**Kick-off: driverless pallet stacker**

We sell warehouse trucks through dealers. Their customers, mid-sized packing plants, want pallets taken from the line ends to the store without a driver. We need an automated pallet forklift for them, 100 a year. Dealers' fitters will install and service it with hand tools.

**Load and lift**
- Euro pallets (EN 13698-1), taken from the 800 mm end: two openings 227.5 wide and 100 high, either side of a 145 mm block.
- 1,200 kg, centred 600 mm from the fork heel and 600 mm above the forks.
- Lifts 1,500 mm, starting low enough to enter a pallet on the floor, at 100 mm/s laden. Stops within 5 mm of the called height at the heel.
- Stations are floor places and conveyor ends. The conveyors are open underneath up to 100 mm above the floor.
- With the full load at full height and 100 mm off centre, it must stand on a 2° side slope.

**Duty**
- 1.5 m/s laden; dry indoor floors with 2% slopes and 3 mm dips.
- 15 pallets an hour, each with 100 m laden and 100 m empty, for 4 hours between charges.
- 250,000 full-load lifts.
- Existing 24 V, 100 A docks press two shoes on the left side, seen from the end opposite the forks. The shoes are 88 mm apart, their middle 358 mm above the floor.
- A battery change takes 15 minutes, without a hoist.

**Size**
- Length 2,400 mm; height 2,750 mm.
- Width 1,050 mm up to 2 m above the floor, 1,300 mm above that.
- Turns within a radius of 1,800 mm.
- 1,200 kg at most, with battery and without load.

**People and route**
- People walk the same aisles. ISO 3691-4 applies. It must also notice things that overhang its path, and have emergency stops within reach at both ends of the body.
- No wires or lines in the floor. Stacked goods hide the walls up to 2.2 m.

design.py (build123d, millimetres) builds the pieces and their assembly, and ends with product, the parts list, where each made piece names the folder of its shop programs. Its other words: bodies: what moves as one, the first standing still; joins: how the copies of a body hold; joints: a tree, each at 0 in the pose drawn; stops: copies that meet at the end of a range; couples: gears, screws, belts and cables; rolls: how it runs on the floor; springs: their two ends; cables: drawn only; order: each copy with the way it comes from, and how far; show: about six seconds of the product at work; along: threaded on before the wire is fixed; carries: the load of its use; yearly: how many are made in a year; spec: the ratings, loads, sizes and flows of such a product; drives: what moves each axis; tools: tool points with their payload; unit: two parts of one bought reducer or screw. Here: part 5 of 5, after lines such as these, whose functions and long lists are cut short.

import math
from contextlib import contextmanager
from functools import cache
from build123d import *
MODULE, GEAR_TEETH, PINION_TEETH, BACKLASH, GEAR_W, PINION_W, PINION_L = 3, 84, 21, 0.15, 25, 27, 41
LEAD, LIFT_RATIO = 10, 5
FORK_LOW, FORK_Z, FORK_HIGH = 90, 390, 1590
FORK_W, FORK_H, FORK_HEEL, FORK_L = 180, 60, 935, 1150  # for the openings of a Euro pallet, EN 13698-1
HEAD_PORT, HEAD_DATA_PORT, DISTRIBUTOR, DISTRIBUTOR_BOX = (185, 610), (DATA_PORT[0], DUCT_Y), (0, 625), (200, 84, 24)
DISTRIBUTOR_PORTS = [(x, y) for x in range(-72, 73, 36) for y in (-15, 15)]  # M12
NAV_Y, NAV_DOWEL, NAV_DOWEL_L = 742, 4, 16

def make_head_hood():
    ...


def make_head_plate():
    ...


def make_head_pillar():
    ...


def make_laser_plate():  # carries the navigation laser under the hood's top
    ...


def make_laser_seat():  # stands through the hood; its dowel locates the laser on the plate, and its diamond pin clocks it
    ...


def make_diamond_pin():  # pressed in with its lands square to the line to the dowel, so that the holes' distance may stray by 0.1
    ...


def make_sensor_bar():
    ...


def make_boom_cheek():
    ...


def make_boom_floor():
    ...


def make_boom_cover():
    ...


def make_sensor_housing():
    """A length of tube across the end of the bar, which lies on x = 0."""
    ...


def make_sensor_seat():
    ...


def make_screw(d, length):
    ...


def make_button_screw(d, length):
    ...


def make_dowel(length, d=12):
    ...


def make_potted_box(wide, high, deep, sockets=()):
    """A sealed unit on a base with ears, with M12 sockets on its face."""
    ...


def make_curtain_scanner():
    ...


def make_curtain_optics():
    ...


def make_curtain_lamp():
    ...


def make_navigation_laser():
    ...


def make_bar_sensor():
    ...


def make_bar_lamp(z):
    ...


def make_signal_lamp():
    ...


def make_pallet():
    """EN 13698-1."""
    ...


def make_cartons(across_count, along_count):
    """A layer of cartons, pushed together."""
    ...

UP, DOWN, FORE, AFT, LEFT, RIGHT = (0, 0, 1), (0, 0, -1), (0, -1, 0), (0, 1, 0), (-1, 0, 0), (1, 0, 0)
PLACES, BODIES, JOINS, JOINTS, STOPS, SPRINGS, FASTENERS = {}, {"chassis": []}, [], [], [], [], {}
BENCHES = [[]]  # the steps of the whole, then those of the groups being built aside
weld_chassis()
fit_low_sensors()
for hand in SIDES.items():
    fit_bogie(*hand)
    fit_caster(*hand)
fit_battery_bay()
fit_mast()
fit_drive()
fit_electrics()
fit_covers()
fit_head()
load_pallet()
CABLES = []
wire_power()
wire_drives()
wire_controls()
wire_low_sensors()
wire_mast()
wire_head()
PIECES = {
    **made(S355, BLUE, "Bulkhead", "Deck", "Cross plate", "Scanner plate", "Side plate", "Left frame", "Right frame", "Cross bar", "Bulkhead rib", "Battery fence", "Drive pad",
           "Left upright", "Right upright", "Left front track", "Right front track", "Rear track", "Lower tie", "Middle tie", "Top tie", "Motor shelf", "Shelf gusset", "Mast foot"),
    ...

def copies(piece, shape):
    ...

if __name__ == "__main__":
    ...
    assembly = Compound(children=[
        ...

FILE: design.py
        *copies("Head plate", make_head_plate()),  # Head plate
        *copies("Sensor bar", make_sensor_bar()),  # Sensor bar
        *copies("Boom cheek", make_boom_cheek()),  # Boom cheek
        *copies("Boom floor", make_boom_floor()),  # Boom floor
        *copies("Boom cover", make_boom_cover()),  # Boom cover
        *copies("Head pillar", make_head_pillar()),  # Head pillar
        *copies("Sensor housing", make_sensor_housing()),  # Sensor housing
        *copies("Sensor seat", make_sensor_seat()),  # Sensor seat
        *copies("Curtain scanner", make_curtain_scanner()),  # Curtain scanner
        *copies("Curtain optics", make_curtain_optics()),  # Curtain optics
        *copies("Curtain lamp", make_curtain_lamp()),  # Curtain lamp
        *copies("Bar sensor", make_bar_sensor()),  # Bar sensor
        *copies("Upper bar lamp", make_bar_lamp(26)),  # Upper bar lamp
        *copies("Lower bar lamp", make_bar_lamp(-26)),  # Lower bar lamp
        *copies("Head hood", make_head_hood()),  # Head hood
        *copies("Green lamp", make_signal_lamp()),  # Green lamp
        *copies("Navigation laser", make_navigation_laser()),  # Navigation laser
        *copies("Laser plate", make_laser_plate()),  # Laser plate
        *copies("Laser seat", make_laser_seat()),  # Laser seat
        *copies("Laser dowel", make_dowel(NAV_DOWEL_L, NAV_DOWEL)),  # Laser dowel
        *copies("Diamond pin", make_diamond_pin()),  # Diamond pin
        *copies("Head distributor", make_potted_box(*DISTRIBUTOR_BOX, DISTRIBUTOR_PORTS)),  # Head distributor
        *copies("Pallet", make_pallet()),  # Pallet
        *copies("Carton layer", make_cartons(2, 4)),  # Carton layer
        *copies("Carton pair", make_cartons(1, 2)),  # Carton pair
        *copies("Button screw M4x30", make_button_screw(4, 30)),  # Button screw M4x30
        *copies("Button screw M6x12", make_button_screw(6, 12)),  # Button screw M6x12
        *copies("Button screw M6x16", make_button_screw(6, 16)),  # Button screw M6x16
        *copies("Button screw M6x20", make_button_screw(6, 20)),  # Button screw M6x20
        *copies("Button screw M6x30", make_button_screw(6, 30)),  # Button screw M6x30
        *copies("Button screw M6x35", make_button_screw(6, 35)),  # Button screw M6x35
        *copies("Button screw M10x16", make_button_screw(10, 16)),  # Button screw M10x16

        *copies("Screw M3x6", make_screw(3, 6)),  # Screw M3x6
        *copies("Screw M4x10", make_screw(4, 10)),  # Screw M4x10
        *copies("Screw M4x12", make_screw(4, 12)),  # Screw M4x12
        *copies("Screw M4x35", make_screw(4, 35)),  # Screw M4x35
        *copies("Screw M5x10", make_screw(5, 10)),  # Screw M5x10
        *copies("Screw M5x12", make_screw(5, 12)),  # Screw M5x12
        *copies("Screw M5x16", make_screw(5, 16)),  # Screw M5x16
        *copies("Screw M5x30", make_screw(5, 30)),  # Screw M5x30
        *copies("Screw M6x10", make_screw(6, 10)),  # Screw M6x10
        *copies("Screw M6x12", make_screw(6, 12)),  # Screw M6x12
        *copies("Screw M6x16", make_screw(6, 16)),  # Screw M6x16
        *copies("Screw M6x20", make_screw(6, 20)),  # Screw M6x20
        *copies("Screw M6x30", make_screw(6, 30)),  # Screw M6x30
        *copies("Screw M6x35", make_screw(6, 35)),  # Screw M6x35
        *copies("Screw M6x60", make_screw(6, 60)),  # Screw M6x60
        *copies("Screw M8x30", make_screw(8, 30)),  # Screw M8x30
        *copies("Screw M8x45", make_screw(8, 45)),  # Screw M8x45
        *copies("Screw M8x60", make_screw(8, 60)),  # Screw M8x60
        *copies("Screw M10x25", make_screw(10, 25)),  # Screw M10x25
        *copies("Screw M10x30", make_screw(10, 30)),  # Screw M10x30
        *copies("Screw M10x40", make_screw(10, 40)),  # Screw M10x40
        *copies("Screw M10x55", make_screw(10, 55)),  # Screw M10x55
        *copies("Screw M10x65", make_screw(10, 65)),  # Screw M10x65
        *copies("Screw M12x40", make_screw(12, 40)),  # Screw M12x40
        *copies("Screw M16x30", make_screw(16, 30)),  # Screw M16x30
    ])

product = {
    "name": "Driverless pallet stacker",
    "yearly": 100,
    "pieces": PIECES,
    "bodies": BODIES,
    "joins": JOINS,
    "joints": JOINTS,
    "stops": STOPS,
    "couples": [
        {"follows": "steering pinion", "drive": "steering", "ratio": -GEAR_TEETH / PINION_TEETH, "between": ["Steering pinion-1", "Steering gear-1"]},
        {"follows": "encoder pinion", "drive": "steering", "ratio": -GEAR_TEETH / PINION_TEETH, "between": ["Encoder pinion-1", "Steering gear-1"]},
        {"follows": "layshaft", "drive": "traction", "ratio": 6, "between": ["Gearbox layshaft-1", "Gearbox output-1"], "unit": True},
        {"follows": "traction rotor", "drive": "layshaft", "ratio": -4, "between": ["Gearbox input-1", "Gearbox layshaft-1"], "unit": True},
        {"follows": "lift screw", "drive": "lift", "ratio": -360 / LEAD, "between": ["Ball screw-1", "Ball nut-1"], "unit": True},
        {"follows": "lift rotor", "drive": "lift screw", "ratio": LIFT_RATIO, "between": ["Reducer sun-1", "Reducer carrier-1"], "unit": True},
    ],
    "drives": [  # rated: the induction motors give 7 N m, the servo 1.27 N m, less the losses of their gearing
        {"joint": "lift", "by": ["Motor stator-1", "Motor rotor-1"], "rated": 18000, "peak": 30000, "speed": 100, "brake": True},
        {"joint": "traction", "by": ["Motor stator-2", "Motor rotor-2"], "rated": 155, "peak": 300, "speed": 750, "brake": True},
        {"joint": "steering", "by": ["Steering motor-1", "Steering shaft-1"], "rated": 170, "peak": 250, "speed": 60},
    ],
    "tools": [{"on": "Fork top-1", "at": [0, FORK_HEEL + 600, FORK_Z], "payload_kg": 1200}],  # centred 600 above the forks, a leg lifts on a side slope of 9.7 degrees, or 5.3 at full lift
    "carries": [{"on": ["Fork top-1", "Fork top-2"], "newtons": 11800}],
    "rolls": {"along": list(FORE), "driven_by": "traction", "wheels": [
        ["traction", "Drive tyre-1"], ["left caster wheel", "Caster wheel-1"], ["right caster wheel", "Caster wheel-2"],
        ["left front roller", "Load roller-1"], ["left rear roller", "Load roller-2"], ["right front roller", "Load roller-3"], ["right rear roller", "Load roller-4"]]},
    "springs": SPRINGS,  # each is held at 510 N by its guide screw, and gives 680 N at the buffer
    # Power rail: battery 24 V, 272 A with all drives at their rating and 550 A for seconds, in cores of 70 mm2 through plug, 355 A fuse and isolator to the live stud of the 400 A main contactor.
    #   From that stud one core goes on, unswitched, to the fuse block's direct bar (20 A control, 125 A charging); the contactor's other stud feeds the block's switched bar (the drives).
    #   Traction motor: 160 A fuse, cores of 35 mm2, inverter 1, 120 A (250 A peak), three orange cores of 25 mm2 that twist on the steering axis. Lift motor: likewise, inverter 2, three black cores in the mast duct.
    #   Each motor's encoder goes to its own inverter, which holds the load before the brake opens and loops the signal on to the safety controller.
    #   Steering motor: 40 A fuse, steering drive, orange motor lead and green feedback lead.
    #   The side strips charge the battery through a contactor in each pole, the 125 A fuse and the direct bar, only at a standstill and while the fan reports that it turns.
    # Control rail: 20 A fuse on the direct bar, then the relay that the key switch works; with the key off nothing draws current. Its leads carry both poles.
    #   The relay feeds the drives' key inputs (looped on in their bus lead), which precharge them, and the converter: 24 V, 12 A, to the computer and the output board (2 A fuse), whose inlet loops on to the safety controller.
    #   Output board: both brakes (1.25 A each) and the three contactors (0.5 A each) between the two stop channels, 3 A when driving and 1.5 A when charging; fan, and red, left, right and amber lamps on plain outputs.
    #   Safety controller, outputs: channel A cuts those five coils' plus and channel B their return, each in its own lead and read back; safe torque off at all three drives; sounder.
    #   Its inputs: three stop buttons, two push buttons, both safety edges, the front and the three rear scanners, each contactor's mirror contact, both motors' speed, steering and height encoder,
    #   steering and lower lift limit sensors, the carriage's loop (pallet, tip and slack sensors) and the mast's bus lead.
    #   It turns the scanners' fields with the steering, and holds travel to 1.0 m/s past 15 degrees of steering, 0.15 m/s past 45, and 0.3 m/s forks first or with the forks over 500.
    #   The forks travel at 250 or higher, where the rear scanners see under the pallet. Lower, in a marked station only, it allows 0.1 m/s with the sounder on. The lift comes down only while the rear fields are clear.
    #   It allows no torque until both charging contactors report open, and opens both channels if one closes away from the dock.
    #   Junction box, on the mast's bus lead: upper limit sensor and the head's distributor (bar sensors, green lamps, and the supply of curtain scanner and navigation laser).
    #   Computer: navigation laser and curtain scanner, each by an Ethernet lead up the left upright, away from the motor's cores; screen, radio, dock sensor, and the bus to the three drives and the output board.
    "cables": CABLES,
    "order": BENCHES[0],
    "show": [
        {"move": {"traction": -400}, "seconds": 1.4},
        {"move": {"lift": 1000}, "seconds": 1.6},
        {"move": {"lift": 0}, "seconds": 1.2},
        {"move": {"steering": 70}, "seconds": 0.6},
        {"move": {"steering": 0}, "seconds": 0.6},
        {"move": {"traction": 0}, "seconds": 1.4},
    ],
    "spec": {"grams": 1000000,  # an estimate, with the battery and without the load
             "volts": 24, "work": [{"drive": "lift", "by": "motor", "out": "lift", "travel": FORK_HIGH - FORK_LOW, "newtons": 11800, "rated": 18000}]},
}
